We sell a mini radio-controlled truck and need a steering servo for it: a micro servo with plastic gears, complete with its lead.
It goes into a moulded bay that already exists and plugs into our present receiver.

1. Volume: 300,000 a year.
2. Mass: 9 g class, and no more than 10 g with the lead.
3. Bay: the opening is 23.2 x 12.3 mm. The servo rests on the bay's rim, held by two 2 mm screws 28.0 mm apart on the centre line. There is 18 mm of room below the rim and 13 mm above it.
4. Output: one upright shaft on the centre line, 5.5 mm from the middle of the bay, within 0.2 mm. The lead leaves low at that same end.
5. Horns: it must take our horns, which have a 3.9 mm, 20-tooth micro spline and a 1.7 mm centre screw. Pressing a horn on puts 25 N straight down on the shaft.
6. Torque at 4.8 V: about 0.15 N m stalled, and 0.05 N m lasting, which is 0.5 kg on a 10 mm horn.
7. Speed: 60 degrees in 0.13 s or less, unloaded at 4.8 V.
8. Travel: 180 degrees for pulses of 0.5 to 2.5 ms every 20 ms, centred at 1.5 ms. If a bad pulse drives it past that, hard stops must hold its own stall torque.
9. Supply: 4.8 to 6 V from the receiver, with a rating of about 2.9 W at 4.8 V. The receiver has three 0.64 mm square pins at 2.54 mm, with the supply in the middle.
10. Abuse: drivers hold the wheels against kerbs. It must survive stalls of several seconds.
11. Environment: dry ground and indoors, 5 to 40 °C.

---

The bay's width decides more than anything else on the list. I make the body 23.0 x 12.05 mm, which leaves 0.1 mm a side along the bay and about 0.12 mm across it. With walls of about 0.9 mm beside the wheels and a running gap, no gear can be much over 9.8 mm across.

**205:1 inside 12 mm**

A small brushed motor with 8 ohms draws 4.8 / 8 = 0.6 A stalled, which is 2.9 W. One of 8 x 10 x 12 mm gives 1.1 mN m there and runs at 18,000 rpm. The speed target allows a ratio of at most about 234:1. At 90% a stage over four stages, the torque target asks for about 208:1. I settle on 205:1, from 9:47, 10:38, 9:31 and 8:24 teeth. That gives 1.1 mN m x 205 x 0.656 = 0.148 N m, and 18,000 / 205 = 88 rpm, or 60 degrees in 0.114 s.

Three stages would save a gear and lose less, but they would still need 187:1, or 5.7:1 each. Even a wheel that filled the bay between 0.9 mm walls, with no clearance, would leave an eight-tooth pinion only about 0.15 mm of rim over a 1 mm pin. Four stages it is.

Giving each gear its own axis fails on length. At these centres the motor and output would stand 5.6 + 3 x 6.0 = 23.6 mm apart, already more than the bay. So I fold the train into two overlapping stacks. The first and third gears run on a steel pin at x = -0.45, and the second gear turns loose under the output gear at x = 5.55. Both stacks share the same 6.0 mm centres.

Tooth force grows toward the output, so module and face grow with it: 0.2, 0.25, 0.3 and 0.375, with 0.8, 0.8, 1.7 and 3.65 mm in mesh. At stall the third gear's pinion carries 55 mN m / 1.5 mm = 37 N, or 10 N per mm of face. I estimate 56 MPa at its root, and 63 MPa with all the play taken up. At the lasting torque the stress is a third of that. Acetal yields at 65 to 70 MPa when cool but at about 55 MPa at 40 °C, so a full stall in the warm would overload these teeth. The output gear's teeth take the same 37 N, and the second gear's pinion would have little in hand at 49 MPa.

I therefore mould all three gears in PEEK, which costs more and needs a hotter mould. It yields at about 95 MPa when cool and 85 MPa at 40 °C, so the worst tooth has 85 / 63 = 1.35 times the strength it needs in the warm. This still has to be tested.

A 6 V supply would push 0.75 A through the motor and raise the stress by a quarter, to 79 MPa, which leaves almost nothing in hand in the warm. The board therefore holds the current to 0.6 A, and drops it to 0.2 A after 2 s of stall.

The first gear stays acetal, with 40 MPa at its pinion's root. The motor pinion is nylon, because unlike plastics wear better on each other and this mesh runs fastest. The pin is a bought hardened dowel, 1 x 12 mm. Taken as simply held at both ends, 8.25 mm apart, it bends under 40 N x 6.2 mm x 2.0 mm / 8.25 mm = 60 N mm from the last mesh. That is about 600 MPa, which soft wire would not stand. Its upper end presses on the cover with 40 N x 6.2 mm / 8.25 mm = 30 N, on only 0.8 mm² of ABS, or 38 MPa.

**A deck with two open sides**

A case split lengthwise would cut every bearing in half and put its roundness at the mercy of the seam. I use three ABS mouldings stacked in height. The middle case has a 1.1 mm deck: gears go on from above, and motor, potentiometer and board from below. The deck locates the motor's nose, the potentiometer's bush and the foot of the pin. The top cover holds the pin's upper end and the output's bearing, both shaped by one mould core, so their spacing doesn't depend on how two mould halves meet.

At this volume all eight plastic parts that I design are injection moulded. That asks for draft and walls near 1 mm on the case, and for gate scars sunk or kept clear of moving faces. The long screw holes in the middle case are cored from both ends and meet half way.

The tabs belong to the top cover, 1.6 mm thick with closed 2.2 mm holes. Only the gear tower rises to z = 24.6. The roof beside it stays at or below 20.9.

**One shaft for feedback, push and stop**

A potentiometer driven through a gear would add that mesh's play to the feedback: 0.04 mm at 4.5 mm radius is half a degree. I put it directly under the output instead, with its flatted 1 mm shaft in the output gear. The bore's flat is 0.03 mm tight, so there is no play between them. Its 220 degrees cover the travel.

The 25 N push takes the same way down: from the floor of the gear's bore to the shaft's tip, through the potentiometer, and into two props on the bottom cover. The four case screws take it back up to the tabs, with about 10 N on each of the two nearest the output. The second gear is clear of this path. The tip is the tightest spot, with 25 N on about 0.53 mm², or 47 MPa. At the props, two patches of about 0.9 mm² each, it is about 14 MPa.

A stop lug under the output wheel would take height from the teeth. I sink the stop into the top of the wheel: a 100 degree rib of the cover runs in a 290 degree recess, which leaves 95 degrees each way. The rib sits on the side away from the driving pinion. The teeth push the shaft partly that way, so the rib also helps to guide it. At stall its end carries 0.15 N m / 2.6 mm = 58 N on about 2.1 mm², or 28 MPa. ABS yields at about 40 MPa when cool and 35 MPa at 40 °C, so rib and props hold.

**Board and lead without inner wires**

The board, 17.4 x 9.0 x 0.8 mm, lies flat under the motor and narrows to 6.2 mm to pass between the props. Motor tags and potentiometer legs are soldered straight into it, which saves five wires and the room to fold them. Both sets of terminals are offset, so neither part fits the wrong way round. Four 2.9 A transistors drive the motor.

The lead is bought with its plug: three 28 AWG cores and sockets at 2.54 mm. A tongue of the middle case squeezes it by about a fifth against an edge of the bottom cover, so the grip takes a light tug before the solder does. The foot stops 1.4 mm short at that end, so the lead can turn down.

**Putting it together**

Press the pinion on the motor, and solder motor, potentiometer, board and lead in a jig. Push the unit up into the middle case until the potentiometer snaps in. Press in the gear pin, then stack the first, second and third gears. Centre the potentiometer electrically and push on the output gear, with the potentiometer backed from below. Grease, and fit both covers. Four 1 x 17 mm screws from below clamp all three mouldings, with 2.8 mm of their length in the top cover. For repair, the same screws release the top cover; the output gear then pulls off and the others lift out.

**Against the list**

- Volume: moulded and bought parts suit it, but mould cavities, cycle times and suppliers' capacity for 300,000 a year are still to be worked out.
- Mass: about 9 g by estimate, against 10 g; to be weighed with the full lead.
- Bay: met for size. The body is 23.0 x 12.05 mm, with 16.2 mm below the rim, 11.6 mm above it and holes 28.0 mm apart. Whether horn and screw head fit in the 1.4 mm left above the shaft is to be checked. The holes are 2.2 mm, as 2.0 mm would leave a full 2 mm screw no clearance. That still leaves 0.9 mm of tab outside them, and the screws' fit is to be tested.
- Output and lead: met for the lead, which leaves low beside the shaft. The shaft is at 5.55 mm, and the play of the screws in their holes lets it shift by another 0.1 mm. That uses 0.15 of the 0.2 mm allowed, before moulding tolerances, so its place is to be checked along with the screws' fit.
- Horns: the spline and a 1.4 mm pilot for the screw are there. The 25 N push holds by calculation, but the bought potentiometer must be tested under it.
- Torque: 0.148 N m stalled, 1% under the nominal figure and resting on the assumed 90% a stage. To be tested, as PEEK on PEEK has more friction than acetal on acetal; so is the lasting 0.05 N m.
- Speed: 0.114 s at running speed. Whether the run-up and the gears' drag fit in the remaining 0.016 s is to be tested.
- Travel: there is room for it, with 190 degrees between stops and 220 on the potentiometer. That the pulses command 180 degrees, centred, depends on the controller's program and is to be tested. The stops hold a steady stall by calculation; running into them at speed is to be tested.
- Supply and plug: met, 4.8 V x 0.6 A = 2.9 W, with the same current limit at 6 V, and three sockets at 2.54 mm with the supply in the middle.
- Long stalls: not met yet. The current limit cuts the motor's heat to 0.3 W after 2 s, and the PEEK teeth carry 63 MPa at most against about 85 MPa at yield in the warm. But the pin's upper seat, at 38 MPa, overloads warm ABS: it must be made longer, or the cover of a stronger plastic. Fatigue and the motor's heat at the acetal gear are to be worked out, then stalls tested both cool and at 40 °C.
- Environment: suited to dry use only, as nothing is sealed. At the warm end the PEEK gears hold by calculation, but the pin's upper seat does not yet; both are to be tested with the stalls.

Two more weaknesses stay open. There is no clutch, so a hard blow on the horn can strip teeth; I must ask the buyer whether the truck's linkage has a servo saver, as it needs one. The thinned teeth alone also give about 0.7 degrees of play at the horn, which the feedback cannot remove; whether the steering allows that is also a question for the buyer.

design.py (build123d, millimetres) builds the pieces and their assembly, and ends with product, the parts list, where each made piece names the folder of its shop programs. Its other words: bodies: what moves as one, the first standing still; joins: how the copies of a body hold; joints: a tree, each at 0 in the pose drawn; flexible: thin and springy; stops: copies that meet at the end of a range; couples: gears, screws, belts and cables; cables: drawn only; order: each copy with the way it comes from, and how far; show: about six seconds of the product at work; yearly: how many are made in a year; spec: the ratings, loads, sizes and flows of such a product; drives: what moves each axis; tools: tool points with their payload; tolerances: datums, sizes and fits that matter, by piece. Part 1 of 2:

FILE: design.py
"""Micro servo of the 9 g class with plastic gears: case, four-stage spur train, motor, potentiometer, board, lead and plug."""

import math
from typing import NamedTuple

from build123d import *


# Case: x runs from its middle toward the lead, z up from its underside
CASE_L, CASE_W, CASE_R = 23.0, 12.05, 0.5
WALL = 1.1
DRAFT = 0.5
EDGE_R = 0.2
FIT = 0.05  # play a side where one moulding locates another
LEAD_IN = 0.2
LOW_SEAM_Z, STEP_Z, STEP_X = 5.7, 5.3, 4.6
HIGH_SEAM_Z = 15.2
ROOF_Z, EAVE_Z, SLOPE_X = 20.9, 20.1, -4.5
PANEL_L, PANEL_W, PANEL_R, PANEL_DEPTH, PANEL_X = 5.7, 9.8, 0.3, 0.1, -8.0
TAB_SPAN, TAB_W, TAB_R = 32.0, 10.6, 0.9
TAB_Z, TAB_T = 16.2, 1.6
MOUNT_PITCH, MOUNT_D = 28.0, 2.2  # 9 g servo bay, clearance for 2 mm screws
TOWER_Z, BIG_LOBE_R, SMALL_LOBE_R, LOBE_BLEND = 24.6, 5.9, 3.0, 0.3
CROWN_Z, COLLAR_D, PIN_CAP_D = 24.95, 5.5, 2.0
PIP_X, PIP_Z, PIP_D, DIMPLE_D, DIMPLE_DEPTH = 1.65, 24.9, 0.7, 1.2, 0.1
NOTCH, NOTCH_H, NOTCH_R = 2.4, 1.0, 1.1
HEEL = 1.4  # the foot ends this far short of the lead's end
SLOT_W, TONGUE_Z, TONGUE_STEP = 3.8, 2.1, 0.08

# Inside of the case
TOWER_WALL, CEILING_T, INSIDE_R = 0.9, 1.0, 0.2
CEILING_Z = TOWER_Z - CEILING_T
WHEEL_ROOM_R = 5.1  # the walls are relieved to this radius
DECK_TOP, DECK_T, DECK_SINK = HIGH_SEAM_Z, 1.1, 0.2  # the deck is sunk under the first wheel
DECK_Z = DECK_TOP - DECK_T
RIB_T, LIP_H, LIP_TAPER = 0.9, 0.8, 5
END_LIP_L, SIDE_LIP_L, SIDE_LIP_X = 5.4, 1.8, 7.6
PARTITION_Z, PARTITION_T, FOOT_Y = 10.0, 1.2, 3.6
LEDGE_XS, LEDGE_Y = (-1.5, 3.2), 4.0
POST_Y, POST_H = 3.0, 0.8
PROP_Y, PROP_T = 3.25, 1.1  # two props stand under the potentiometer
PINCH = 0.03  # the bottom cover's floor springs this far, and so presses motor and potentiometer against the deck
ANVIL_Z = 1.45  # the tongue squeezes the lead by a fifth against this edge
GATE_DIMPLE_D, GATE_DIMPLE_DEPTH = 2.0, 0.15
GATE_BOSS_X, GATE_BOSS_Z, GATE_BOSS_D = -9.5, 16.4, 1.4
SCREW_X, SCREW_Y, BOSS_R, LONG_BOSS_R = 10.1, 4.6, 1.4, 1.5
SCREW_D, SCREW_L, SCREW_PITCH, HEAD_D, HEAD_H = 1.0, 17, 0.3, 1.8, 0.5
HEAD_R, CROSS_L, CROSS_W, CROSS_DEPTH, SCREW_THREAD_L = 0.3, 1.1, 0.3, 0.35, 5
SCREW_HOLE_D, PILOT_D = 1.1, 0.8
WAIST_Z = 10.0  # the screw holes are cored from both ends
PIN_D, PIN_L, PIN_Z = 1.0, 12, 12.4
PIN_SOCKET_D, PIN_BOSS_D, PIN_PRESS, PIN_PLAY = 2.4, 2.0, 0.01, 0.02
CRUSH_H, CRUSH_D = 0.3, 0.55  # the pin is pressed to height, and a long one flattens a cone on its socket's floor
RUN = 0.03  # running play on the diameter; ground core pins hold the 1 mm bores to 0.01 either way, as in precision-moulded gears
END_PLAY, TOP_PLAY = 0.05, 0.1  # under each gear on the pin and over each stack
END_CHAMFER = 0.1


class Teeth(NamedTuple):
    module: float
    count: int
    shift: float
    thinned: float

    @property
    def pitch_r(self):
        return self.module * self.count / 2

    @property
    def tip_r(self):
        return self.pitch_r + (ADDENDUM + self.shift) * self.module

    @property
    def root_r(self):
        return self.pitch_r - (ADDENDUM + ROOT_GAP - self.shift) * self.module


# Gear train, 205:1, with full-depth teeth: pinion and wheel of each stage from the motor on
# Contact ratios are 1.31 to 1.34, 1.2 with all play taken up, and 1.1 with the centres a further 0.03 apart, which is their tolerance.
# At the motor's current limit the roots carry 13, 40, 49 and 56 MPa, and 63 at most with the play taken up.
# At 40 degrees the first gear's acetal yields at about 55, and the PEEK of the gears after it at about 85.
PRESSURE_ANGLE, BACKLASH = 25, 0.04  # the backlash comes off the wheels
ADDENDUM, ROOT_GAP, PINION_FILLET, WHEEL_FILLET = 1.0, 0.2, 0.45, 0.3  # in modules
STAGES = [(Teeth(m, small, shift, 0), Teeth(m, large, -shift, BACKLASH))
          for m, small, large, shift in ((0.2, 9, 47, 0.25), (0.25, 10, 38, 0.35), (0.3, 9, 31, 0.25), (0.375, 8, 24, 0.2))]
RATIOS = [wheel.count / pinion.count for pinion, wheel in STAGES]
OUTPUT_X = 5.55
PIN_X = OUTPUT_X - sum(gear.pitch_r for gear in STAGES[3])
MOTOR_X = PIN_X - sum(gear.pitch_r for gear in STAGES[0])
FIRST_FACE, SECOND_FACE, THIRD_FACE, OUTPUT_FACE = 0.8, 0.8, 1.7, 3.75
DECK_GAP, WHEEL_GAPS = 0.2, (0.35, 0.4, 0.3)  # each is 0.1 or more wider than the end float can close
FIRST_Z = DECK_TOP - DECK_SINK + DECK_GAP  # undersides of the wheels
SECOND_Z = FIRST_Z + FIRST_FACE + WHEEL_GAPS[0]
THIRD_Z = SECOND_Z + SECOND_FACE + WHEEL_GAPS[1]
OUTPUT_Z = THIRD_Z + THIRD_FACE + WHEEL_GAPS[2]
PIN_SEAT_Z = 23.4
THRUST_H = 0.1
GATES, GATE_R, GATE_WELL_D, GATE_WELL_DEPTH = 3, 2.2, 1.2, 0.2  # wells in each wheel's underside sink the gates' scars
PINION_Z, PINION_L, PINION_PRESS, PINION_FLAT = 15.15, 2.0, 0.02, 0.1  # the flat drives it, and the third wheel overhangs it

# Output gear. The shaft is the 3.9 mm micro servo spline
SPLINE_D, SPLINE_TIP_Z, SPLINE_TIP_R = 3.9, 27.8, 1.0
SPLINE_TEETH, SPLINE_DEPTH = 20, 0.15
HORN_PILOT_D, HORN_PILOT_DEPTH = 1.4, 4.0  # for a 1.7 mm horn screw
JOURNAL_PLAY = 0.05
SHOULDER_D, RECESS_R, RECESS_DEPTH = 7.8, 3.1, 1.7
TRAVEL = 95  # degrees each way
STOP_ANGLE, STOP_R, STOP_H = 100, 3.05, 1.8  # a rib of the top cover reaches into the wheel's recess, and meets its ends
STOP_LEAN = 15  # rib and recess widen upward, so that the rib and the wheel's rim are each thickest at their root
KEY_PRESS = 0.03  # the bore's flat is this tight on the potentiometer's, so that the feedback has no play

# Board, motor and potentiometer
BOARD_L, BOARD_W, BOARD_T, BOARD_R, BOARD_Z = 17.4, 9.0, 0.8, 0.6, 2.3
NECK_X, NECK_W = 4.5, 6.2  # the board narrows to pass between the props
BOARD_TOP, LEDGE_Z = BOARD_Z + BOARD_T, BOARD_Z - TOP_PLAY
VOLTS, MOTOR_OHMS = 4.8, 8
TAIL = 0.4  # tags and legs stand this far out of the board
STANDOFF_D, STANDOFF = 3.4, 0.3  # a shoulder of the motor's nylon end cap keeps the can off the board
MOTOR_D, MOTOR_FLATS, MOTOR_L, MOTOR_SHAFT_D = 10.0, 8.0, DECK_Z - BOARD_TOP - STANDOFF, 0.8  # 12 long with its rear bush
MOTOR_NOSE_D, MOTOR_NOSE_H, MOTOR_HEEL_D, MOTOR_HEEL_H, CAN_R = 4.0, 0.9, 2.4, 1.0, 0.4
SEAT_PRESS = 0.02  # of the motor's nose and the potentiometer's bush in the deck
MOTOR_END_T, ARMATURE_D, ARMATURE_L, ARMATURE_Z, AIR_GAP, COMMUTATOR_D = 0.8, 6.4, 4.6, -4.5, 0.2, 1.6
POLE_GAP, WINDING_L = 0.8, 6.6
TAG_OFFSET, TAG_Y = 1.0, 3.2  # both tags lie to one side of the rear bush, so the motor fits the board one way round only
TAG_W, TAG_T, TAG_HOLE_D, HEEL_HOLE_D = 0.6, 0.2, 0.9, 2.5
POT_SIZE, POT_R, POT_H = 8.6, 3.5, 4.0
POT_BUSH_D, POT_BUSH_H, POT_BORE_L = 3.2, 0.9, 3.9
POT_SHAFT_D, POT_SHOULDER_D, POT_FLAT, POT_FLAT_L, POT_TIP_Z = 1.0, 2.0, 0.2, 1.8, 22.2
HOOK_Y, HOOK_W, HOOK_T, HOOK_ROOT, HOOK_GAP, BARB, BARB_H = 3.8, 1.8, 0.4, 2.7, 0.45, 0.35, 0.7
HOOK_PLAY = 0.1  # between barb and deck
LEG_X, LEG_PITCH = 3.85, 2.2  # the legs stand toward the motor: turned round, the potentiometer would strike the can and miss its seat
LEG_W, LEG_T, LEG_TAIL_W, LEG_TAPER_L, LEG_HOLE_D = 1.4, 0.25, 0.5, 1.0, 0.8
LEAD_PAD_X, LEAD_PAD_PITCH = 7.55, 1.3

# Plug of the bought lead, JR pattern: three sockets at 2.54 for 0.64 square pins. x runs from its rear face away from the pins
PLUG_PITCH = 2.54
PLUG_L, PLUG_W, PLUG_T, PLUG_KEY, PLUG_EDGE = 14.0, 7.7, 2.6, 0.7, 0.25
GRIP_L, GRIP_W, GRIP_T, GRIP_BEVEL, GRIP_FALL = 4.9, 8.0, 2.9, 0.6, 0.1
NIB_X, NIB_Y, NIB_L, NIB_W, NIB_TIP, NIB_H = -2.5, 1.25, 1.3, 0.7, 0.3, 0.2
MOUTH_W, MOUTH_H, SETBACK, ENTRY, FUNNEL = 2.0, 1.9, 0.6, 0.9, 1.5
MOUTH_L, CELL_W, CELL_H, CELL_CHAMFER, NOSE_T = 3.0, 1.7, 1.6, 0.15, 0.9
LATCH_L, LATCH_W, LATCH_SLOT, CATCH_H, CATCH_LAND, CATCH_L = 3.6, 1.2, 0.2, 0.4, 0.4, 1.5
PLUG_PLACE = Location((19.15, -22.4, 9.2), (16.5, -12, -7.5))

# Socket contact
STRIP_T, STRIP_BEND_R, BEND_CLEAR = 0.25, 0.3, 0.2
BOX_X, BOX_L, BOX_W, BOX_H, SPINE_W = -8.6, 1.3, 1.6, 1.5, 0.8
BARRELS = [(-2.0, 1.0, 1.0, 0.8), (-3.5, 1.5, 0.45, 0.18)]  # start, length and bore as crimped: on the 1.0 core, and on its 0.08 mm2 of copper
SEAM = 0.04
ARM_L, ARM_H, ARM_GAP, FLARE_L, FLARE_ANGLE = 2.6, 1.0, 0.45, 0.45, 28  # the receiver's pin springs each arm open by 0.08, against 2 N

# Lead: three cores side by side, coiled on the floor. A row for each half turn: x and y of the turn's middle, its radius
CORE_D = 1.0
COIL = [(14.6, -0.3, 4.0), (15.7, -3.1, 3.7), (15.9, -5.5, 3.6), (16.9, -7.5, 4.3), (16.7, -10.3, 4.3), (17.2, -12.7, 4.5), (17.4, -15.2, 4.4), (16.8, -17.5, 3.6), (16.3, -21.1, 3.9)]
# Its end, in the plug's frame: x, y and z of the middle core, the cores' pitch, and the angle at which they rise
LEAD_END = [(-0.2, -1.0, -6.0, 1.7, 135), (1.1, 0, -2.8, 2.4, 85), (-0.2, 0, -0.5, PLUG_PITCH, 36), (-2.0, 0, 0.1, PLUG_PITCH, 0), (-3.2, 0, 0.1, PLUG_PITCH, 0)]

BOTTOM = (Align.CENTER, Align.CENTER, Align.MIN)
TOP = (Align.CENTER, Align.CENTER, Align.MAX)
CORNERS = [(sx, sy) for sx in (-1, 1) for sy in (-1, 1)]
SCREWS = [(sx * SCREW_X, sy * SCREW_Y) for sx, sy in CORNERS]


def level(z):
    return Plane.XY.offset(z)


def at_height(shapes, z):
    return shapes.filter_by(lambda s: abs(s.bounding_box().min.Z - z) + abs(s.bounding_box().max.Z - z) < 1e-3)


def drafted(outline, height, angle=DRAFT):
    """A level outline extruded up, or down if the height is negative, narrowing by the draft."""
    prisms = []
    for island in outline.faces():
        with BuildPart() as prism:
            extrude(island, abs(height), dir=(0, 0, height))
            draft(prism.faces().filter_by(lambda face: abs(face.normal_at().Z) < 0.1), Plane(island.center(), z_dir=(0, 0, height)), angle)
        prisms.append(prism.part.solid())
    return Part(prisms)


def pocket(outline, depth):
    """A drafted hollow with its floor's corners rounded."""
    with BuildPart() as hollow:
        add(drafted(outline, depth))
        fillet(at_height(hollow.edges(), outline.face().center().Z + depth), INSIDE_R)
    return hollow.part


def case_outline(z):
    with BuildSketch(level(z)) as outline:
        RectangleRounded(CASE_L, CASE_W, CASE_R)
    return outline.sketch


def room_outline(z, relieved=(), boss_r=BOSS_R):
    """The inside of the case between its four screw bosses, relieved round the axes at the given x."""
    with BuildSketch(level(z)) as outline:
        Rectangle(CASE_L - 2 * WALL, CASE_W - 2 * WALL)
        with Locations(*[(sx * (SCREW_X + WALL), sy * (SCREW_Y + WALL)) for sx, sy in CORNERS]):
            side = 2 * (boss_r + WALL)
            RectangleRounded(side, side, boss_r, mode=Mode.SUBTRACT)
        for x in relieved:
            with Locations((x, 0)):
                Circle(WHEEL_ROOM_R)
    return outline.sketch


def motor_relief():
    """The mouth of the motor's pocket, which the draft narrows to a sliding fit at the deck."""
    play = FIT + (DECK_Z - LOW_SEAM_Z) * math.tan(math.radians(DRAFT))
    with BuildSketch(level(LOW_SEAM_Z)) as outline:
        with Locations((MOTOR_X, 0)):
            Circle(MOTOR_D / 2 + play)
            Rectangle(MOTOR_FLATS + 2 * play, CASE_W, mode=Mode.INTERSECT)
    return outline.sketch


def screw_holes(z, depth):
    """The mouths of four holes that the draft narrows to size at that depth."""
    with BuildSketch(level(z)) as outline:
        with Locations(*SCREWS):
            Circle(SCREW_HOLE_D / 2 + depth * math.tan(math.radians(DRAFT)))
    return outline.sketch


def lead_slot():
    with BuildSketch(Plane.YZ.offset(CASE_L / 2 - WALL - 2 * RIB_T)) as outline:
        with Locations((0, ANVIL_Z)):
            Trapezoid(SLOT_W + FIT, LOW_SEAM_Z, 90 - DRAFT, rotation=180, align=(Align.CENTER, Align.MAX))
    return outline.sketch


def tower_outline(z, inset=0.0):
    with BuildSketch(level(z)) as outline:
        with Locations((OUTPUT_X, 0)):
            Circle(BIG_LOBE_R - inset)
        SlotCenterPoint(((PIN_X + OUTPUT_X) / 2, 0), (PIN_X, 0), 2 * (SMALL_LOBE_R - inset))
        fillet(outline.vertices().sort_by_distance((PIN_X + OUTPUT_X / 4, 0))[:2], LOBE_BLEND + inset / 2)
    return outline.sketch


def roof_profile(drop=0.0):
    """All that lies above the roof, seen from the side."""
    fall = (ROOF_Z - EAVE_Z) / (CASE_L / 2 + SLOPE_X)
    with BuildSketch(Plane.XZ) as profile:
        Polygon((-CASE_L, ROOF_Z - drop - fall * (CASE_L + SLOPE_X)), (SLOPE_X, ROOF_Z - drop), (CASE_L, ROOF_Z - drop), (CASE_L, SPLINE_TIP_Z), (-CASE_L, SPLINE_TIP_Z), align=None)
    return profile.sketch


def sector(z, x, inner_r, outer_r, height, angle):
    """A part of a ring, centred on +x, whose outer wall leans out as it rises."""
    top_r = outer_r + height * math.tan(math.radians(STOP_LEAN))
    with BuildPart() as ring:
        with BuildSketch(Plane.XZ.rotated((0, 0, -angle / 2))):
            Polygon((inner_r, 0), (outer_r, 0), (top_r, height), (inner_r, height), align=None)
        revolve(axis=Axis.Z, revolution_arc=angle)
    return Pos(x, 0, z) * ring.part


def gear_outline(z, teeth):
    """Involute teeth with rounded roots. A pinion has a tooth on +x, a wheel a gap on -x."""
    m, count, shift, thinned = teeth
    alpha = math.radians(PRESSURE_ANGLE)
    base_r, tip_r, root_r = teeth.pitch_r * math.cos(alpha), teeth.tip_r, teeth.root_r
    foot_r = root_r + (PINION_FILLET if shift > 0 else WHEEL_FILLET) * m
    thickness = m * (math.pi / 2 + 2 * shift * math.tan(alpha)) - thinned

    def half_angle(r):
        roll = math.acos(min(base_r / r, 1))
        return thickness / (2 * teeth.pitch_r) + math.tan(alpha) - alpha - math.tan(roll) + roll

    def polar(r, angle):
        return r * math.cos(angle), r * math.sin(angle)

    pitch = 2 * math.pi / count
    first = 0 if shift > 0 else math.pi + pitch / 2
    radii = [foot_r + (tip_r - foot_r) * k / 6 for k in range(7)]
    edges = []
    for k in range(count):
        middle = first + k * pitch
        rising = [polar(r, middle - half_angle(r)) for r in radii]
        falling = [polar(r, middle + half_angle(r)) for r in reversed(radii)]
        edges += [Edge.make_spline(rising), Edge.make_three_point_arc(rising[-1], polar(tip_r, middle), falling[0]), Edge.make_spline(falling),
                  Edge.make_three_point_arc(falling[-1], polar(root_r, middle + pitch / 2), polar(foot_r, middle + pitch - half_angle(foot_r)))]
    return level(z) * Face(Wire(edges))


def keyed_outline(z, d, flat):
    """The flatted end of a shaft, or the bore that takes it."""
    with BuildSketch(level(z)) as outline:
        Circle(d / 2)
        with Locations((d / 2 - flat, 0)):
            Rectangle(d, d, align=(Align.MIN, Align.CENTER), mode=Mode.SUBTRACT)
    return outline.sketch


def gate_wells():
    with BuildPart() as wells:
        with PolarLocations(GATE_R, GATES):
            Cone(GATE_WELL_D / 2, GATE_WELL_D / 2 - GATE_WELL_DEPTH, GATE_WELL_DEPTH, align=BOTTOM)
    return wells.part


def make_stop_rib():
    """It carries the output's bearing on down, on the side toward which the teeth push."""
    stop_z = CEILING_Z - STOP_H
    with BuildPart() as rib:
        add(sector(stop_z, OUTPUT_X, (SPLINE_D + JOURNAL_PLAY) / 2, STOP_R, STOP_H + LEAD_IN, STOP_ANGLE))
        chamfer(at_height(rib.edges(), stop_z), END_CHAMFER)
    return rib.part


def make_gear_room():
    """The hollow of the top cover."""
    with BuildPart() as room:
        add(drafted(room_outline(HIGH_SEAM_Z, (PIN_X, OUTPUT_X)), ROOF_Z - HIGH_SEAM_Z))
        extrude(roof_profile(WALL), CASE_W, both=True, mode=Mode.SUBTRACT)
        add(pocket(tower_outline(OUTPUT_Z, TOWER_WALL), CEILING_Z - OUTPUT_Z))
    return room.part


def make_top_cover():
    with BuildPart() as cover:
        # shell with its sloped roof
        extrude(case_outline(TAB_Z), ROOF_Z - TAB_Z + WALL, taper=DRAFT)
        extrude(roof_profile(), CASE_W, both=True, mode=Mode.SUBTRACT)
        ridge, *rim = cover.edges().filter_by(lambda edge: edge.bounding_box().min.Z > TAB_Z + TAB_T).sort_by_distance((SLOPE_X, 0, ROOF_Z))
        fillet(rim, EDGE_R)
        extrude(case_outline(HIGH_SEAM_Z), TAB_Z - HIGH_SEAM_Z)
        # label panel
        slope = Vector(CASE_L / 2 + SLOPE_X, 0, ROOF_Z - EAVE_Z).normalized()
        panel = Plane(Vector(SLOPE_X, 0, ROOF_Z) + slope * (PANEL_X - SLOPE_X), x_dir=slope, z_dir=slope.cross(Vector(0, 1, 0)))
        with BuildSketch(panel):
            RectangleRounded(PANEL_L, PANEL_W, PANEL_R)
        extrude(amount=-PANEL_DEPTH, taper=20, mode=Mode.SUBTRACT)
        # mounting tabs
        with BuildSketch(level(TAB_Z)):
            RectangleRounded(TAB_SPAN, TAB_W, TAB_R)
        extrude(amount=TAB_T, taper=2 * DRAFT)
        fillet(at_height(cover.edges(), TAB_Z + TAB_T).filter_by(lambda edge: abs(edge.center().X) > CASE_L / 2 + WALL), EDGE_R / 2)
        with Locations(level(TAB_Z)), GridLocations(MOUNT_PITCH, 0, 2, 1):
            Cylinder(MOUNT_D / 2, TAB_T, align=BOTTOM, mode=Mode.SUBTRACT)
        # gear tower with its collar, the cap over the pin and the gate pip
        add(drafted(tower_outline(ROOF_Z - 2 * EDGE_R), TOWER_Z - ROOF_Z + 2 * EDGE_R))
        fillet(at_height(cover.edges(), TOWER_Z), EDGE_R)
        with Locations((PIP_X, 0, TOWER_Z)):
            Cone(DIMPLE_D / 2 - DIMPLE_DEPTH, DIMPLE_D / 2, DIMPLE_DEPTH, align=TOP, mode=Mode.SUBTRACT)
        with Locations((PIP_X, 0, PIP_Z)):
            Cone((PIP_D + DIMPLE_DEPTH) / 2, PIP_D / 2, PIP_Z - TOWER_Z + DIMPLE_DEPTH, align=TOP)
        with BuildSketch(level(TOWER_Z)):
            with Locations((OUTPUT_X, 0)):
                Circle(COLLAR_D / 2)
            with Locations((PIN_X, 0)):
                Circle(PIN_CAP_D / 2)
        extrude(amount=CROWN_Z - TOWER_Z, taper=10)
        fillet(at_height(cover.edges(), CROWN_Z), EDGE_R)
        # hollow and pin seat
        add(make_gear_room(), mode=Mode.SUBTRACT)
        seat_r = (PIN_D + PIN_PLAY) / 2
        with Locations((PIN_X, 0, PIN_SEAT_Z)):
            Cylinder(PIN_BOSS_D / 2, CEILING_Z - PIN_SEAT_Z, align=BOTTOM)
            Cylinder(seat_r, PIN_Z + PIN_L + END_PLAY - PIN_SEAT_Z, align=BOTTOM, mode=Mode.SUBTRACT)
            Cone(seat_r + END_CHAMFER, seat_r, END_CHAMFER, align=BOTTOM, mode=Mode.SUBTRACT)
        # bearing of the output
        bore_r = (SPLINE_D + JOURNAL_PLAY) / 2
        with Locations((OUTPUT_X, 0, CEILING_Z)):
            Cylinder(bore_r, CROWN_Z - CEILING_Z, align=BOTTOM, mode=Mode.SUBTRACT)
            Cone(bore_r + LEAD_IN, bore_r, LEAD_IN, align=BOTTOM, mode=Mode.SUBTRACT)
        # travel stop
        add(make_stop_rib())
        # pilots of the case screws
        for x, y in SCREWS:
            with Locations((x, y, HIGH_SEAM_Z)):
                Cylinder(PILOT_D / 2, (ROOF_Z if x > 0 else EAVE_Z) - WALL - HIGH_SEAM_Z, align=BOTTOM, mode=Mode.SUBTRACT)
                Cone(SCREW_HOLE_D / 2, PILOT_D / 2, LEAD_IN, align=BOTTOM, mode=Mode.SUBTRACT)
    return cover.part


def make_middle_case():
    partition_x = MOTOR_X + MOTOR_FLATS / 2 + FIT
    inner_l, inner_w = CASE_L / 2 - WALL - FIT, CASE_W / 2 - WALL - FIT
    with BuildPart() as case:
        extrude(case_outline(LOW_SEAM_Z), HIGH_SEAM_Z - LOW_SEAM_Z, taper=DRAFT)
        # lips on the deck, which enter the top cover
        with BuildSketch(level(DECK_TOP)):
            with GridLocations(2 * inner_l - RIB_T, 0, 2, 1):
                Rectangle(RIB_T, END_LIP_L)
            with GridLocations(2 * SIDE_LIP_X, 2 * inner_w - RIB_T, 2, 2):
                Rectangle(SIDE_LIP_L, RIB_T)
        extrude(amount=LIP_H, taper=LIP_TAPER)
        with Locations((PIN_X, 0, DECK_TOP)):
            Cylinder(WHEEL_ROOM_R - FIT, DECK_SINK, align=TOP, mode=Mode.SUBTRACT)
        add(pocket(room_outline(LOW_SEAM_Z, boss_r=LONG_BOSS_R), DECK_Z - LOW_SEAM_Z), mode=Mode.SUBTRACT)
        add(drafted(motor_relief(), DECK_Z - LOW_SEAM_Z), mode=Mode.SUBTRACT)
        # step in the lower seam, and the tongue that closes the lead's slot
        with BuildSketch(level(LOW_SEAM_Z)):
            add(case_outline(0))
            add(room_outline(0, boss_r=LONG_BOSS_R), mode=Mode.SUBTRACT)
            with Locations((STEP_X + FIT, 0)):
                Rectangle(CASE_L, CASE_L, align=(Align.MAX, Align.CENTER), mode=Mode.SUBTRACT)
        extrude(amount=STEP_Z - LOW_SEAM_Z)
        with BuildSketch(level(STEP_Z), mode=Mode.PRIVATE) as tongue:
            with Locations((CASE_L / 2 - WALL, 0)):
                Rectangle(WALL - TONGUE_STEP, SLOT_W - FIT, align=(Align.MIN, Align.CENTER))
        add(drafted(tongue.sketch, TONGUE_Z - STEP_Z))
        fillet(at_height(case.edges(), TONGUE_Z).filter_by(Axis.Y), EDGE_R)
        # partition behind the motor, with two feet that bear on the board
        with BuildSketch(level(DECK_Z), mode=Mode.PRIVATE) as partition:
            with Locations((partition_x, 0)):
                Rectangle(PARTITION_T, CASE_W - WALL, align=(Align.MIN, Align.CENTER))
        add(drafted(partition.sketch, BOARD_TOP - DECK_Z))
        with BuildSketch(Plane.YZ.offset(partition_x - WALL)):
            with Locations((0, BOARD_TOP)):
                Trapezoid(2 * FOOT_Y, PARTITION_Z - BOARD_TOP, 90 - 2 * DRAFT, align=(Align.CENTER, Align.MIN))
            for side in (-1, 1):
                Polygon((side * (inner_w - LEAD_IN), BOARD_TOP), (side * CASE_W, BOARD_TOP), (side * CASE_W, LOW_SEAM_Z), (side * inner_w, LOW_SEAM_Z), align=None)
        extrude(amount=RIB_T + 2 * WALL, dir=(1, 0, 0), mode=Mode.SUBTRACT)
        # socket of the gear pin, with the first gear's thrust face
        floor_z = PIN_Z - CRUSH_H
        socket_z = floor_z - RIB_T
        with Locations((PIN_X, 0, socket_z)):
            Cylinder(PIN_SOCKET_D / 2, FIRST_Z - END_PLAY - socket_z, align=BOTTOM)
        with Locations((PIN_X, 0, FIRST_Z - END_PLAY)):
            Cylinder((PIN_D - PIN_PRESS) / 2, FIRST_Z - END_PLAY - floor_z, align=TOP, mode=Mode.SUBTRACT)
            Cone((PIN_D - PIN_PRESS) / 2, (PIN_D + LEAD_IN) / 2, LEAD_IN, align=TOP, mode=Mode.SUBTRACT)
        with Locations((PIN_X, 0, floor_z)):
            Cone(CRUSH_D / 2, CRUSH_D / 4, CRUSH_H, align=BOTTOM)
        # boss for the gate
        with Locations((GATE_BOSS_X, 0, DECK_TOP)):
            Cylinder(GATE_BOSS_D / 2, GATE_BOSS_Z - DECK_TOP, align=BOTTOM)
        # seats of motor and potentiometer, and the slots for its hooks; bush and hooks fit tightly, so that it can't turn
        for x, d in ((MOTOR_X, MOTOR_NOSE_D - SEAT_PRESS), (OUTPUT_X, POT_BUSH_D - SEAT_PRESS)):
            with Locations((x, 0, DECK_Z)):
                Cylinder(d / 2, DECK_T, align=BOTTOM, mode=Mode.SUBTRACT)
                Cone(d / 2 + LEAD_IN, d / 2, LEAD_IN, align=BOTTOM, mode=Mode.SUBTRACT)
        slot_w = HOOK_T + HOOK_GAP + FIT
        with Locations((OUTPUT_X, 0, DECK_Z)), GridLocations(0, 2 * HOOK_Y + FIT - slot_w, 1, 2):
            Box(HOOK_W + FIT / 2, slot_w, DECK_T, align=BOTTOM, mode=Mode.SUBTRACT)
        for end in (STEP_Z, HIGH_SEAM_Z):
            add(drafted(screw_holes(end, abs(WAIST_Z - end)), WAIST_Z - end), mode=Mode.SUBTRACT)
    return case.part


def make_props():
    """Two ribs on the side walls, which rise past the seam and lead into the middle case."""
    top, inner_y = DECK_Z - POT_H + PINCH, CASE_W / 2 - WALL - FIT
    with BuildPart() as props:
        with BuildSketch(level(WALL), mode=Mode.PRIVATE) as feet:
            width = (CASE_W - WALL) / 2 - PROP_Y
            with Locations((OUTPUT_X, 0)), GridLocations(0, 2 * PROP_Y + width, 1, 2):
                Rectangle(PROP_T, width)
        add(drafted(feet.sketch, top - WALL))
        with BuildSketch(Plane.YZ):
            Polygon((inner_y, STEP_Z), (CASE_W, STEP_Z), (CASE_W, top), (inner_y - LEAD_IN, top), align=None)
            mirror(about=Plane.YZ)
        extrude(amount=CASE_L, mode=Mode.SUBTRACT)
    return props.part


def make_bottom_cover():
    inner_x = CASE_L / 2 - WALL
    with BuildPart() as cover:
        add(drafted(case_outline(LOW_SEAM_Z), -LOW_SEAM_Z))
        # notches for the screw heads, joined by a step under the lead
        with BuildSketch(mode=Mode.PRIVATE) as notches:
            with GridLocations(CASE_L, CASE_W, 2, 2):
                RectangleRounded(2 * NOTCH, 2 * NOTCH, NOTCH_R)
            with Locations((CASE_L / 2, 0)):
                Rectangle(2 * HEEL, CASE_W)
        add(drafted(notches.sketch, NOTCH_H, 2 * DRAFT), mode=Mode.SUBTRACT)
        fillet(at_height(cover.edges(), 0), EDGE_R / 2)
        # dimple that sinks the gate's scar
        Cone(GATE_DIMPLE_D / 2, GATE_DIMPLE_D / 2 - GATE_DIMPLE_DEPTH, GATE_DIMPLE_DEPTH, align=BOTTOM, mode=Mode.SUBTRACT)
        # hollow, with corner pads and side ledges that back the board
        add(pocket(room_outline(LOW_SEAM_Z), WALL - LOW_SEAM_Z), mode=Mode.SUBTRACT)
        with BuildSketch(level(WALL), mode=Mode.PRIVATE) as pads:
            with GridLocations(CASE_L, CASE_W, 2, 2):
                RectangleRounded(2 * (NOTCH + RIB_T), 2 * (NOTCH + RIB_T), NOTCH_R + RIB_T)
            with Locations((CASE_L / 2, 0)):
                Rectangle(2 * (HEEL + RIB_T), CASE_W)
            with Locations(*[(x, 0) for x in LEDGE_XS]), GridLocations(0, CASE_W, 1, 2):
                Rectangle(RIB_T, CASE_W - 2 * LEDGE_Y)
            Rectangle(CASE_L - WALL, CASE_W - WALL, mode=Mode.INTERSECT)
        add(drafted(pads.sketch, LEDGE_Z - WALL, 2 * DRAFT))
        add(drafted(motor_relief(), LEDGE_Z - LOW_SEAM_Z), mode=Mode.SUBTRACT)
        # step in the seam
        with Locations((STEP_X, 0, STEP_Z)):
            Box(CASE_L, CASE_L, WALL, align=(Align.MIN, Align.CENTER, Align.MIN), mode=Mode.SUBTRACT)
        # two posts that enter the middle case
        with BuildSketch(Plane.XZ):
            top = STEP_Z + POST_H
            Polygon((inner_x - RIB_T, WALL), (inner_x + FIT, WALL), (inner_x + FIT, STEP_Z), (inner_x - FIT, STEP_Z), (inner_x - FIT - LEAD_IN / 2, top), (inner_x - RIB_T + 2 * FIT, top), align=None)
        extrude(amount=POST_Y, both=True)
        # rib under the motor's rear bush
        with BuildSketch(level(WALL), mode=Mode.PRIVATE) as rib:
            with Locations((MOTOR_X, 0)):
                SlotOverall(MOTOR_HEEL_D, RIB_T)
        add(drafted(rib.sketch, BOARD_TOP - MOTOR_HEEL_H + PINCH - WALL, 2 * DRAFT))
        # props under the potentiometer, which take a push on the output shaft
        add(make_props())
        # slot for the lead, open below from the anvil's edge on
        extrude(lead_slot(), 4 * WALL, mode=Mode.SUBTRACT)
        with Locations((CASE_L / 2, 0, ANVIL_Z)):
            Box(2 * (HEEL - FIT), SLOT_W + FIT, WALL, align=TOP, mode=Mode.SUBTRACT)
        add(drafted(screw_holes(LOW_SEAM_Z, LOW_SEAM_Z - NOTCH_H), -LOW_SEAM_Z), mode=Mode.SUBTRACT)
    return cover.part


def compound_gear(wheel, face, pinion, height, shaft_d):
    """A wheel and the next stage's pinion in one, with a thrust collar on top"""
    bore_r = (shaft_d + RUN) / 2
    with BuildPart() as gear:
        extrude(gear_outline(0, wheel), face)
        extrude(gear_outline(face, pinion), height - face - THRUST_H)
        Cylinder(pinion.root_r - FIT, height, align=BOTTOM)
        Cylinder(bore_r, height, align=BOTTOM, mode=Mode.SUBTRACT)
        Cone(bore_r + END_CHAMFER, bore_r, END_CHAMFER, align=BOTTOM, mode=Mode.SUBTRACT)
        add(gate_wells(), mode=Mode.SUBTRACT)
    return gear.part


def make_first_gear():
    return compound_gear(STAGES[0][1], FIRST_FACE, STAGES[1][0], THIRD_Z - END_PLAY - FIRST_Z, PIN_D)


def make_second_gear():
    return compound_gear(STAGES[1][1], SECOND_FACE, STAGES[2][0], OUTPUT_Z - TOP_PLAY - SECOND_Z, POT_SHAFT_D)


def make_third_gear():
    return compound_gear(STAGES[2][1], THIRD_FACE, STAGES[3][0], PIN_SEAT_Z - TOP_PLAY - THIRD_Z, PIN_D)


def make_motor_pinion():
    bore_d = MOTOR_SHAFT_D - PINION_PRESS
    with BuildPart() as pinion:
        extrude(gear_outline(0, STAGES[0][0]), PINION_L)
        extrude(keyed_outline(0, bore_d, PINION_FLAT), PINION_L, mode=Mode.SUBTRACT)
        Cone((bore_d + LEAD_IN) / 2, bore_d / 2 - PINION_FLAT - FIT, 2 * LEAD_IN, align=BOTTOM, mode=Mode.SUBTRACT)
    return pinion.part


def make_output_gear():
    shoulder_z, spline_z, tip_z = CEILING_Z - TOP_PLAY - OUTPUT_Z, CROWN_Z - OUTPUT_Z, SPLINE_TIP_Z - OUTPUT_Z
    floor_z, seat_z = OUTPUT_FACE - RECESS_DEPTH, POT_TIP_Z - OUTPUT_Z
    key_z, sweep = seat_z - POT_FLAT_L + TOP_PLAY, 2 * TRAVEL + STOP_ANGLE
    with BuildPart() as gear:
        # wheel and thrust shoulder, with the recess in which the stop rib runs
        extrude(gear_outline(0, STAGES[3][1]), OUTPUT_FACE)
        Cylinder(SHOULDER_D / 2, shoulder_z, align=BOTTOM)
        add(sector(floor_z, 0, SPLINE_D / 4, RECESS_R, shoulder_z - floor_z, sweep), mode=Mode.SUBTRACT)
        # shaft with its spline and the pilot of the horn screw
        Cylinder(SPLINE_D / 2, tip_z, align=BOTTOM)
        fillet(at_height(gear.edges(), floor_z), INSIDE_R)
        fillet(at_height(gear.edges(), tip_z), SPLINE_TIP_R)
        with BuildSketch(level(spline_z)):
            with PolarLocations(SPLINE_D / 2 - SPLINE_DEPTH, SPLINE_TEETH):
                Polygon((0, 0), (2 * SPLINE_DEPTH, -2.4 * SPLINE_DEPTH), (2 * SPLINE_DEPTH, 2.4 * SPLINE_DEPTH), align=None)
        extrude(amount=tip_z - spline_z, mode=Mode.SUBTRACT)
        with Locations((0, 0, tip_z)):
            Cylinder(HORN_PILOT_D / 2, HORN_PILOT_DEPTH, align=TOP, mode=Mode.SUBTRACT)
        # keyed bore, tight on the flat of the potentiometer's shaft; its floor stands on that shaft's tip
        bore_r = POT_SHAFT_D / 2
        extrude(keyed_outline(0, POT_SHAFT_D, POT_FLAT + KEY_PRESS), seat_z, mode=Mode.SUBTRACT)
        with BuildSketch(Plane.XZ):
            Polygon((0, 0), (bore_r + END_CHAMFER, 0), (bore_r, END_CHAMFER), (bore_r, key_z), (0, key_z + bore_r), align=None)
        revolve(axis=Axis.Z, mode=Mode.SUBTRACT)
        add(gate_wells(), mode=Mode.SUBTRACT)
    return gear.part


def board_outline():
    with BuildSketch() as outline:
        Rectangle(BOARD_L, NECK_W)
        with Locations((NECK_X, 0)):
            Rectangle(BOARD_L / 2 + NECK_X, BOARD_W, align=(Align.MAX, Align.CENTER))
        fillet(outline.vertices(), BOARD_R)
    return outline.sketch


def make_board():
    """Its parts stand on +z, and face the bottom cover"""
    with BuildPart() as board:
        with BuildSketch():
            add(board_outline())
            with Locations((MOTOR_X, 0)):
                Circle(HEEL_HOLE_D / 2, mode=Mode.SUBTRACT)
            with Locations((MOTOR_X + TAG_OFFSET, 0)), GridLocations(0, 2 * TAG_Y, 1, 2):
                Circle(TAG_HOLE_D / 2, mode=Mode.SUBTRACT)
            with Locations((LEG_X, 0)), GridLocations(0, LEG_PITCH, 1, 3):
                Circle(LEG_HOLE_D / 2, mode=Mode.SUBTRACT)
        extrude(amount=BOARD_T)
    return board.part


def make_motor():
    """Can with its magnets and bushes, and a nylon end cap that carries the two tags; the front face is z = 0"""
    with BuildPart() as motor:
        with BuildSketch():
            Circle(MOTOR_D / 2)
            Rectangle(MOTOR_FLATS, MOTOR_D, mode=Mode.INTERSECT)
        extrude(amount=-MOTOR_L)
        fillet(at_height(motor.edges(), 0), CAN_R)
        Cylinder(MOTOR_NOSE_D / 2, MOTOR_NOSE_H, align=BOTTOM)
        chamfer(at_height(motor.edges(), MOTOR_NOSE_H), END_CHAMFER)
        with Locations((0, 0, -MOTOR_L)):
            Cylinder(STANDOFF_D / 2, STANDOFF, align=TOP)
            Cylinder(MOTOR_HEEL_D / 2, STANDOFF + MOTOR_HEEL_H, align=TOP)
            chamfer(at_height(motor.edges(), -MOTOR_L - STANDOFF - MOTOR_HEEL_H), LEAD_IN)
        with Locations((TAG_OFFSET, 0, -MOTOR_L)), GridLocations(0, 2 * TAG_Y, 1, 2):
            Box(TAG_W, TAG_T, STANDOFF + BOARD_T + TAIL, align=TOP)
        with Locations((0, 0, -MOTOR_END_T)):
            Cylinder(ARMATURE_D / 2 + AIR_GAP, MOTOR_L - 2 * MOTOR_END_T, align=TOP, mode=Mode.SUBTRACT)
        with Locations((0, 0, MOTOR_NOSE_H)):
            Cylinder((MOTOR_SHAFT_D + RUN / 2) / 2, MOTOR_L + MOTOR_NOSE_H, align=TOP, mode=Mode.SUBTRACT)
    return motor.part


def make_motor_rotor():
    """Shaft, three wound poles and commutator"""
    with BuildPart() as rotor:
        with Locations((0, 0, END_PLAY - MOTOR_L)):
            Cylinder(MOTOR_SHAFT_D / 2, MOTOR_L - END_PLAY + PINION_Z - DECK_Z, align=BOTTOM)
        extrude(keyed_outline(PINION_Z - DECK_Z, MOTOR_SHAFT_D, PINION_FLAT), PINION_L)
        chamfer(at_height(rotor.edges(), PINION_Z + PINION_L - DECK_Z), END_CHAMFER / 2)
        with Locations((0, 0, -MOTOR_END_T - END_PLAY)):
            Cylinder(COMMUTATOR_D / 2, MOTOR_L - 2 * (MOTOR_END_T + END_PLAY), align=TOP)
        with BuildSketch(level(ARMATURE_Z)):
            Circle(ARMATURE_D / 2)
            with PolarLocations(ARMATURE_D / 2, 3, start_angle=60):
                Rectangle(ARMATURE_D / 2, POLE_GAP, mode=Mode.SUBTRACT)
        extrude(amount=ARMATURE_L / 2, both=True)
        with Locations((0, 0, ARMATURE_Z)), PolarLocations(ARMATURE_D / 4, 3):
            Box(ARMATURE_D / 4, ARMATURE_D / 3, WINDING_L)
    return rotor.part


def make_potentiometer():
    """Body with two snap hooks and three broad legs with pointed tails; the face on the deck is z = 0"""
    outer, inner, catch = HOOK_Y, HOOK_Y - HOOK_T, DECK_T + HOOK_PLAY
    with BuildPart() as pot:
        with BuildSketch():
            RectangleRounded(POT_SIZE, POT_SIZE, POT_R)
        extrude(amount=-POT_H)
        with GridLocations(0, POT_SIZE, 1, 2):
            Box(HOOK_W + 2 * HOOK_GAP, POT_SIZE - 2 * (inner - HOOK_GAP), HOOK_ROOT, align=TOP, mode=Mode.SUBTRACT)
        with BuildSketch(Plane.YZ):
            Polygon((inner, -HOOK_ROOT), (outer, -HOOK_ROOT), (outer, catch), (outer + BARB, catch), (outer - HOOK_T / 4, catch + BARB_H), (inner, catch + BARB_H), align=None)
            mirror(about=Plane.YZ)
        extrude(amount=HOOK_W / 2, both=True)
        Cylinder(POT_BUSH_D / 2, POT_BUSH_H, align=BOTTOM)
        chamfer(at_height(pot.edges(), POT_BUSH_H), END_CHAMFER)
        with BuildSketch(Plane.YZ.offset(LEG_X - OUTPUT_X)):
            tail_z, point_z = BOARD_TOP + STANDOFF - DECK_Z, BOARD_Z - DECK_Z
            flank = [(LEG_W / 2, -POT_H), (LEG_W / 2, tail_z + LEG_TAPER_L), (LEG_TAIL_W / 2, tail_z), (LEG_TAIL_W / 2, point_z), (LEG_TAIL_W / 8, point_z - TAIL)]
            with GridLocations(LEG_PITCH, 0, 3, 1):
                Polygon(*[(-y, z) for y, z in flank], *reversed(flank), align=None)
        extrude(amount=LEG_T / 2, both=True)
        with Locations((0, 0, POT_BUSH_H)):
            Cylinder((POT_SHOULDER_D + RUN / 2) / 2, POT_BORE_L, align=TOP, mode=Mode.SUBTRACT)
    return pot.part


def make_potentiometer_shaft():
    """The second gear runs on its shoulder. The output gear stands on its tip, clear of that gear, and turns it by its flat"""
    foot_z, flat_z = POT_BUSH_H - POT_BORE_L + END_PLAY / 2, POT_TIP_Z - POT_FLAT_L - DECK_Z
    with BuildPart() as shaft:
        with Locations((0, 0, foot_z)):
            Cylinder(POT_SHOULDER_D / 2, SECOND_Z - END_PLAY - DECK_Z - foot_z, align=BOTTOM)
        Cylinder(POT_SHAFT_D / 2, flat_z, align=BOTTOM)
        extrude(keyed_outline(flat_z, POT_SHAFT_D, POT_FLAT), POT_FLAT_L)
        chamfer(at_height(shaft.edges(), POT_TIP_Z - DECK_Z), END_CHAMFER / 2)
    return shaft.part


def make_gear_pin():
    with BuildPart() as pin:
        Cylinder(PIN_D / 2, PIN_L, align=BOTTOM)
        chamfer(pin.edges().filter_by(GeomType.CIRCLE), END_CHAMFER)
    return pin.part


def make_case_screw():
    with BuildPart() as screw:
        Cylinder(HEAD_D / 2, HEAD_H, align=BOTTOM)
        fillet(at_height(screw.edges(), HEAD_H), HEAD_R)
        Cylinder(SCREW_D / 2, SCREW_L, align=TOP)
        chamfer(at_height(screw.edges(), -SCREW_L), SCREW_D / 4)
        with BuildSketch(level(HEAD_H)):
            Rectangle(CROSS_L, CROSS_W)
            Rectangle(CROSS_W, CROSS_L)
        extrude(amount=-CROSS_DEPTH, taper=15, mode=Mode.SUBTRACT)
    return screw.part


def make_plug_housing():
    with BuildPart() as plug:
        # front, keyed by two chamfers
        with BuildSketch(Plane.YZ.offset(-GRIP_L)) as front:
            Rectangle(PLUG_W, PLUG_T)
            chamfer(front.vertices().group_by(Axis.Y)[-1], PLUG_KEY)
        extrude(amount=GRIP_L - PLUG_L)
        chamfer(plug.faces().sort_by(Axis.X)[0].edges(), PLUG_EDGE)
        # grip, with the nib that marks the signal's side
        with BuildSketch(Plane.YZ):
            w, t = GRIP_W / 2, GRIP_T / 2
            Polygon((-w, -t), (w, -t), (w, t - GRIP_FALL), (w - GRIP_BEVEL, t), (GRIP_BEVEL - w, t), (-w, t - GRIP_FALL), align=None)
        extrude(amount=-GRIP_L)
        with BuildSketch(level(GRIP_T / 2)):
            Polygon((NIB_X, NIB_Y - NIB_W / 2), (NIB_X + NIB_L, NIB_Y - NIB_TIP / 2), (NIB_X + NIB_L, NIB_Y + NIB_TIP / 2), (NIB_X, NIB_Y + NIB_W / 2), align=None)
        extrude(amount=NIB_H, taper=10)
        add(make_plug_cells(), mode=Mode.SUBTRACT)
        add(make_plug_entries(), mode=Mode.SUBTRACT)
        # the floor ends short of the rear face
        with Locations((0, 0, FIT - MOUTH_H / 2)):
            Box(2 * SETBACK, 2 * PLUG_PITCH + MOUTH_W, GRIP_T, align=TOP, mode=Mode.SUBTRACT)
        # three latches, cut free of the floor, whose catches spring up behind the contacts' boxes
        with BuildSketch(level(-PLUG_T / 2)):
            with Locations((-GRIP_L, 0)), GridLocations(0, PLUG_PITCH, 1, 3):
                Rectangle(LATCH_L + LATCH_SLOT, LATCH_W + 2 * LATCH_SLOT, align=(Align.MAX, Align.CENTER))
                Rectangle(LATCH_L, LATCH_W, align=(Align.MAX, Align.CENTER), mode=Mode.SUBTRACT)
        extrude(amount=PLUG_T / 2, mode=Mode.SUBTRACT)
        with BuildSketch(*[Plane.XZ.offset(side * PLUG_PITCH) for side in (-1, 0, 1)]):
            with Locations((-GRIP_L - LATCH_L, -CELL_H / 2)):
                Polygon((0, 0), (CATCH_L, 0), (CATCH_LAND, CATCH_H), (0, CATCH_H), align=None)
        extrude(amount=LATCH_W / 2, both=True)
    return plug.part


def make_plug_cells():
    """The three rooms of the contacts, open to the rear."""
    with BuildPart() as cells:
        with BuildSketch(Plane.YZ) as section:
            with GridLocations(PLUG_PITCH, 0, 3, 1):
                Rectangle(CELL_W, CELL_H)
            chamfer(section.vertices().group_by(Axis.Y)[-1], CELL_CHAMFER)
        extrude(amount=NOSE_T - PLUG_L)
        with GridLocations(0, PLUG_PITCH, 1, 3):
            Box(MOUTH_L, MOUTH_W, MOUTH_H, align=(Align.MAX, Align.CENTER, Align.CENTER))
    return cells.part


def make_plug_entries():
    """The three funnels that lead the pins in."""
    with BuildPart() as entries:
        with BuildSketch(Plane.YZ.offset(-PLUG_L)):
            with GridLocations(PLUG_PITCH, 0, 3, 1):
                Rectangle(FUNNEL, FUNNEL)
        extrude(amount=(FUNNEL - ENTRY) / 2, taper=45)
        with Locations((-PLUG_L, 0, 0)), GridLocations(0, PLUG_PITCH, 1, 3):
            Box(NOSE_T, ENTRY, ENTRY, align=(Align.MIN, Align.CENTER, Align.CENTER))
    return entries.part


def strip_section(plane, points, radius=STRIP_BEND_R):
    """The strip seen edge on, along a middle line that is bent at each point."""
    with BuildSketch(plane) as section:
        with BuildLine():
            FilletPolyline(*points, radius=radius + STRIP_T / 2)
        trace(line_width=STRIP_T)
    return section.sketch


def make_socket_contact():
    """As crimped: two barrels rolled round the wire, a closed box behind which the housing latches, and two arms that grip the pin; x as in the housing"""
    spine_z, flare = BOX_H / 2 - STRIP_T, math.radians(FLARE_ANGLE)
    with BuildPart() as contact:
        # box and spine
        with BuildSketch(Plane.YZ.offset(BOX_X)):
            RectangleRounded(BOX_W, BOX_H, STRIP_T)
            Rectangle(BOX_W - 2 * STRIP_T, BOX_H - 2 * STRIP_T, mode=Mode.SUBTRACT)
        extrude(amount=-BOX_L)
        with Locations((BOX_X, 0, spine_z)):
            Box(BARRELS[0][0] - BOX_X, SPINE_W, STRIP_T, align=(Align.MIN, Align.CENTER, Align.MIN))
        # barrels on the insulation and on the strands; the crimper's dent is left out
        for x, length, bore_w, bore_h in BARRELS:
            with BuildSketch(Plane.YZ.offset(x)):
                with Locations((0, spine_z - bore_h / 2)):
                    SlotOverall(bore_w + 2 * STRIP_T, bore_h + 2 * STRIP_T)
                    SlotOverall(bore_w, bore_h, mode=Mode.SUBTRACT)
                    Rectangle(SEAM, BOX_H, align=(Align.CENTER, Align.MAX), mode=Mode.SUBTRACT)
            extrude(amount=-length)
        # spring arms
        start = Vector(BOX_X - BOX_L, (BOX_W - STRIP_T) / 2)
        knee = Vector(start.X - ARM_L, (ARM_GAP + STRIP_T) / 2)
        line = [start, start - Vector(BEND_CLEAR, 0), knee, knee + Vector(-math.cos(flare), math.sin(flare)) * FLARE_L]
        for side in (-1, 1):
            extrude(strip_section(Plane.XY, [(p.X, side * p.Y) for p in line]), ARM_H / 2, both=True)
    return contact.part


def lead_core(side):
    """Points and directions of one core, from its pad on the board to its contact: side -1 ground, 0 supply, 1 signal."""
    def on_coil(turns):
        row = min(int(2 * turns), len(COIL) - 2)
        x, y, r = (a + (b - a) * (2 * turns - row) for a, b in zip(COIL[row], COIL[row + 1]))
        angle = 2 * math.pi * turns
        return Vector(x + r * math.sin(angle), y + side * CORE_D, CORE_D / 2 + FIT + r * (1 - math.cos(angle)))

    along, step = Vector(1, 0, 0), 1 / 8
    way = [(Vector(LEAD_PAD_X, side * LEAD_PAD_PITCH, BOARD_Z - CORE_D / 2), along)]
    way += [(Vector(CASE_L / 2 - HEEL - CORE_D / 2, side * CORE_D, ANVIL_Z + CORE_D / 2), along), (Vector(CASE_L / 2 - WALL / 2, side * CORE_D, TONGUE_Z - CORE_D / 2), Vector(3, 0, -1))]
    way += [(on_coil(k * step), on_coil((k + 0.25) * step) - on_coil(max(k - 0.25, 0) * step)) for k in range(4 * (len(COIL) - 1) + 1)]
    for x, y, z, pitch, rise in LEAD_END:
        place = PLUG_PLACE * Location((x, y + side * pitch, z), (0, rise, 0))
        way.append((place.position, -place.x_axis.direction))
    return [["case", [round(v, 2) for v in point], [round(v, 3) for v in heading.normalized()]] for point, heading in way]

if __name__ == "__main__":
    screw, contact = make_case_screw(), make_socket_contact()
    assembly = Compound(children=[
        Location((0, 0, 0)) * make_middle_case(),  # Middle case-1
        Location((0, 0, 0)) * make_top_cover(),  # Top cover-1
        Location((0, 0, 0)) * make_bottom_cover(),  # Bottom cover-1
        Location((OUTPUT_X, 0, OUTPUT_Z)) * make_output_gear(),  # Output gear-1
        Location((PIN_X, 0, THIRD_Z)) * make_third_gear(),  # Third gear-1
        Location((OUTPUT_X, 0, SECOND_Z)) * make_second_gear(),  # Second gear-1
        Location((PIN_X, 0, FIRST_Z)) * make_first_gear(),  # First gear-1
        Location((MOTOR_X, 0, PINION_Z)) * make_motor_pinion(),  # Motor pinion-1
        Location((PIN_X, 0, PIN_Z)) * make_gear_pin(),  # Gear pin-1
        Location((MOTOR_X, 0, DECK_Z)) * make_motor(),  # Motor-1
        Location((MOTOR_X, 0, DECK_Z)) * make_motor_rotor(),  # Motor rotor-1
        Location((OUTPUT_X, 0, DECK_Z)) * make_potentiometer(),  # Potentiometer-1
        Location((OUTPUT_X, 0, DECK_Z)) * make_potentiometer_shaft(),  # Potentiometer shaft-1
        Location((0, 0, BOARD_TOP), (180, 0, 0)) * make_board(),  # Control board-1
        *[Location((x, y, NOTCH_H), (180, 0, 0)) * screw for x, y in SCREWS],  # Case screw
        PLUG_PLACE * make_plug_housing(),  # Plug housing-1
        *[PLUG_PLACE * Location((0, side * PLUG_PITCH, 0)) * contact for side in (-1, 0, 1)],  # Socket contact
    ])

UP, DOWN = [0, 0, 1], [0, 0, -1]
STALL_TORQUE, HORN_R, HORN_PUSH = 0.15, 10, 25
MOTOR = "brushed DC motor 8 x 10 x 12, 4.8 V 0.6 A stalled, 1.1 mN m, 18000 rpm"
POTENTIOMETER = "servo potentiometer 5 kohm, 220 degrees, snap-in"
LEAD = "servo lead 3 x 28 AWG with crimped JR plug, 2.54 mm"

product = {
    "name": "Micro servo with plastic gears",
    "yearly": 300000,
    "pieces": {
        "Top cover": {"folder": "top_cover", "material": "ABS", "finish": "#2a2a2c plastic"},
        "Middle case": {"folder": "middle_case", "material": "ABS", "finish": "#2a2a2c plastic"},
        "Bottom cover": {"folder": "bottom_cover", "material": "ABS", "finish": "#2a2a2c plastic"},
        "Output gear": {"folder": "output_gear", "material": "PEEK", "finish": "#c9b48c plastic"},
        "Third gear": {"folder": "third_gear", "material": "PEEK", "finish": "#c9b48c plastic"},
        "Second gear": {"folder": "second_gear", "material": "PEEK", "finish": "#c9b48c plastic"},
        "First gear": {"folder": "first_gear", "material": "acetal (POM)", "finish": "white plastic"},
        "Motor pinion": {"folder": "motor_pinion", "material": "PA6", "finish": "white plastic"},
        "Control board": {"folder": "control_board", "material": "FR4", "finish": "green plastic"},
        "Plug housing": {"bought": LEAD, "material": "PA6", "finish": "#3a3a3c plastic", "grams": 0.19},
        "Socket contact": {"bought": LEAD, "material": "phosphor bronze", "finish": "gold", "grams": 0.05, "flexible": True},
        "Gear pin": {"bought": "hardened dowel pin 1 x 12", "material": "bearing steel 100Cr6", "finish": "steel", "grams": 0.07},
        "Case screw": {"bought": "micro pan head thread-forming screw 1 x 17", "material": "steel", "finish": "nickel", "grams": 0.11,
                       "threads": [{"male": True, "d": SCREW_D, "pitch": -SCREW_PITCH, "from": [0, 0, SCREW_THREAD_L - SCREW_L], "to": [0, 0, -SCREW_L]}]},
        "Motor": {"bought": MOTOR, "material": "steel", "finish": "zinc steel", "grams": 2.6},
        "Motor rotor": {"bought": MOTOR, "material": "steel", "finish": "steel", "grams": 0.8},
        "Potentiometer": {"bought": POTENTIOMETER, "material": "PA6", "finish": "#3fae62 plastic", "grams": 0.4},
        "Potentiometer shaft": {"bought": POTENTIOMETER, "material": "stainless steel 420", "finish": "steel", "grams": 0.18},
    },
    "bodies": {
        "case": ["Middle case-1"],
        "output": ["Output gear-1", "Potentiometer shaft-1"],
        "third gear": ["Third gear-1"],
        "second gear": ["Second gear-1"],
        "first gear": ["First gear-1"],
        "rotor": ["Motor rotor-1", "Motor pinion-1"],
    },
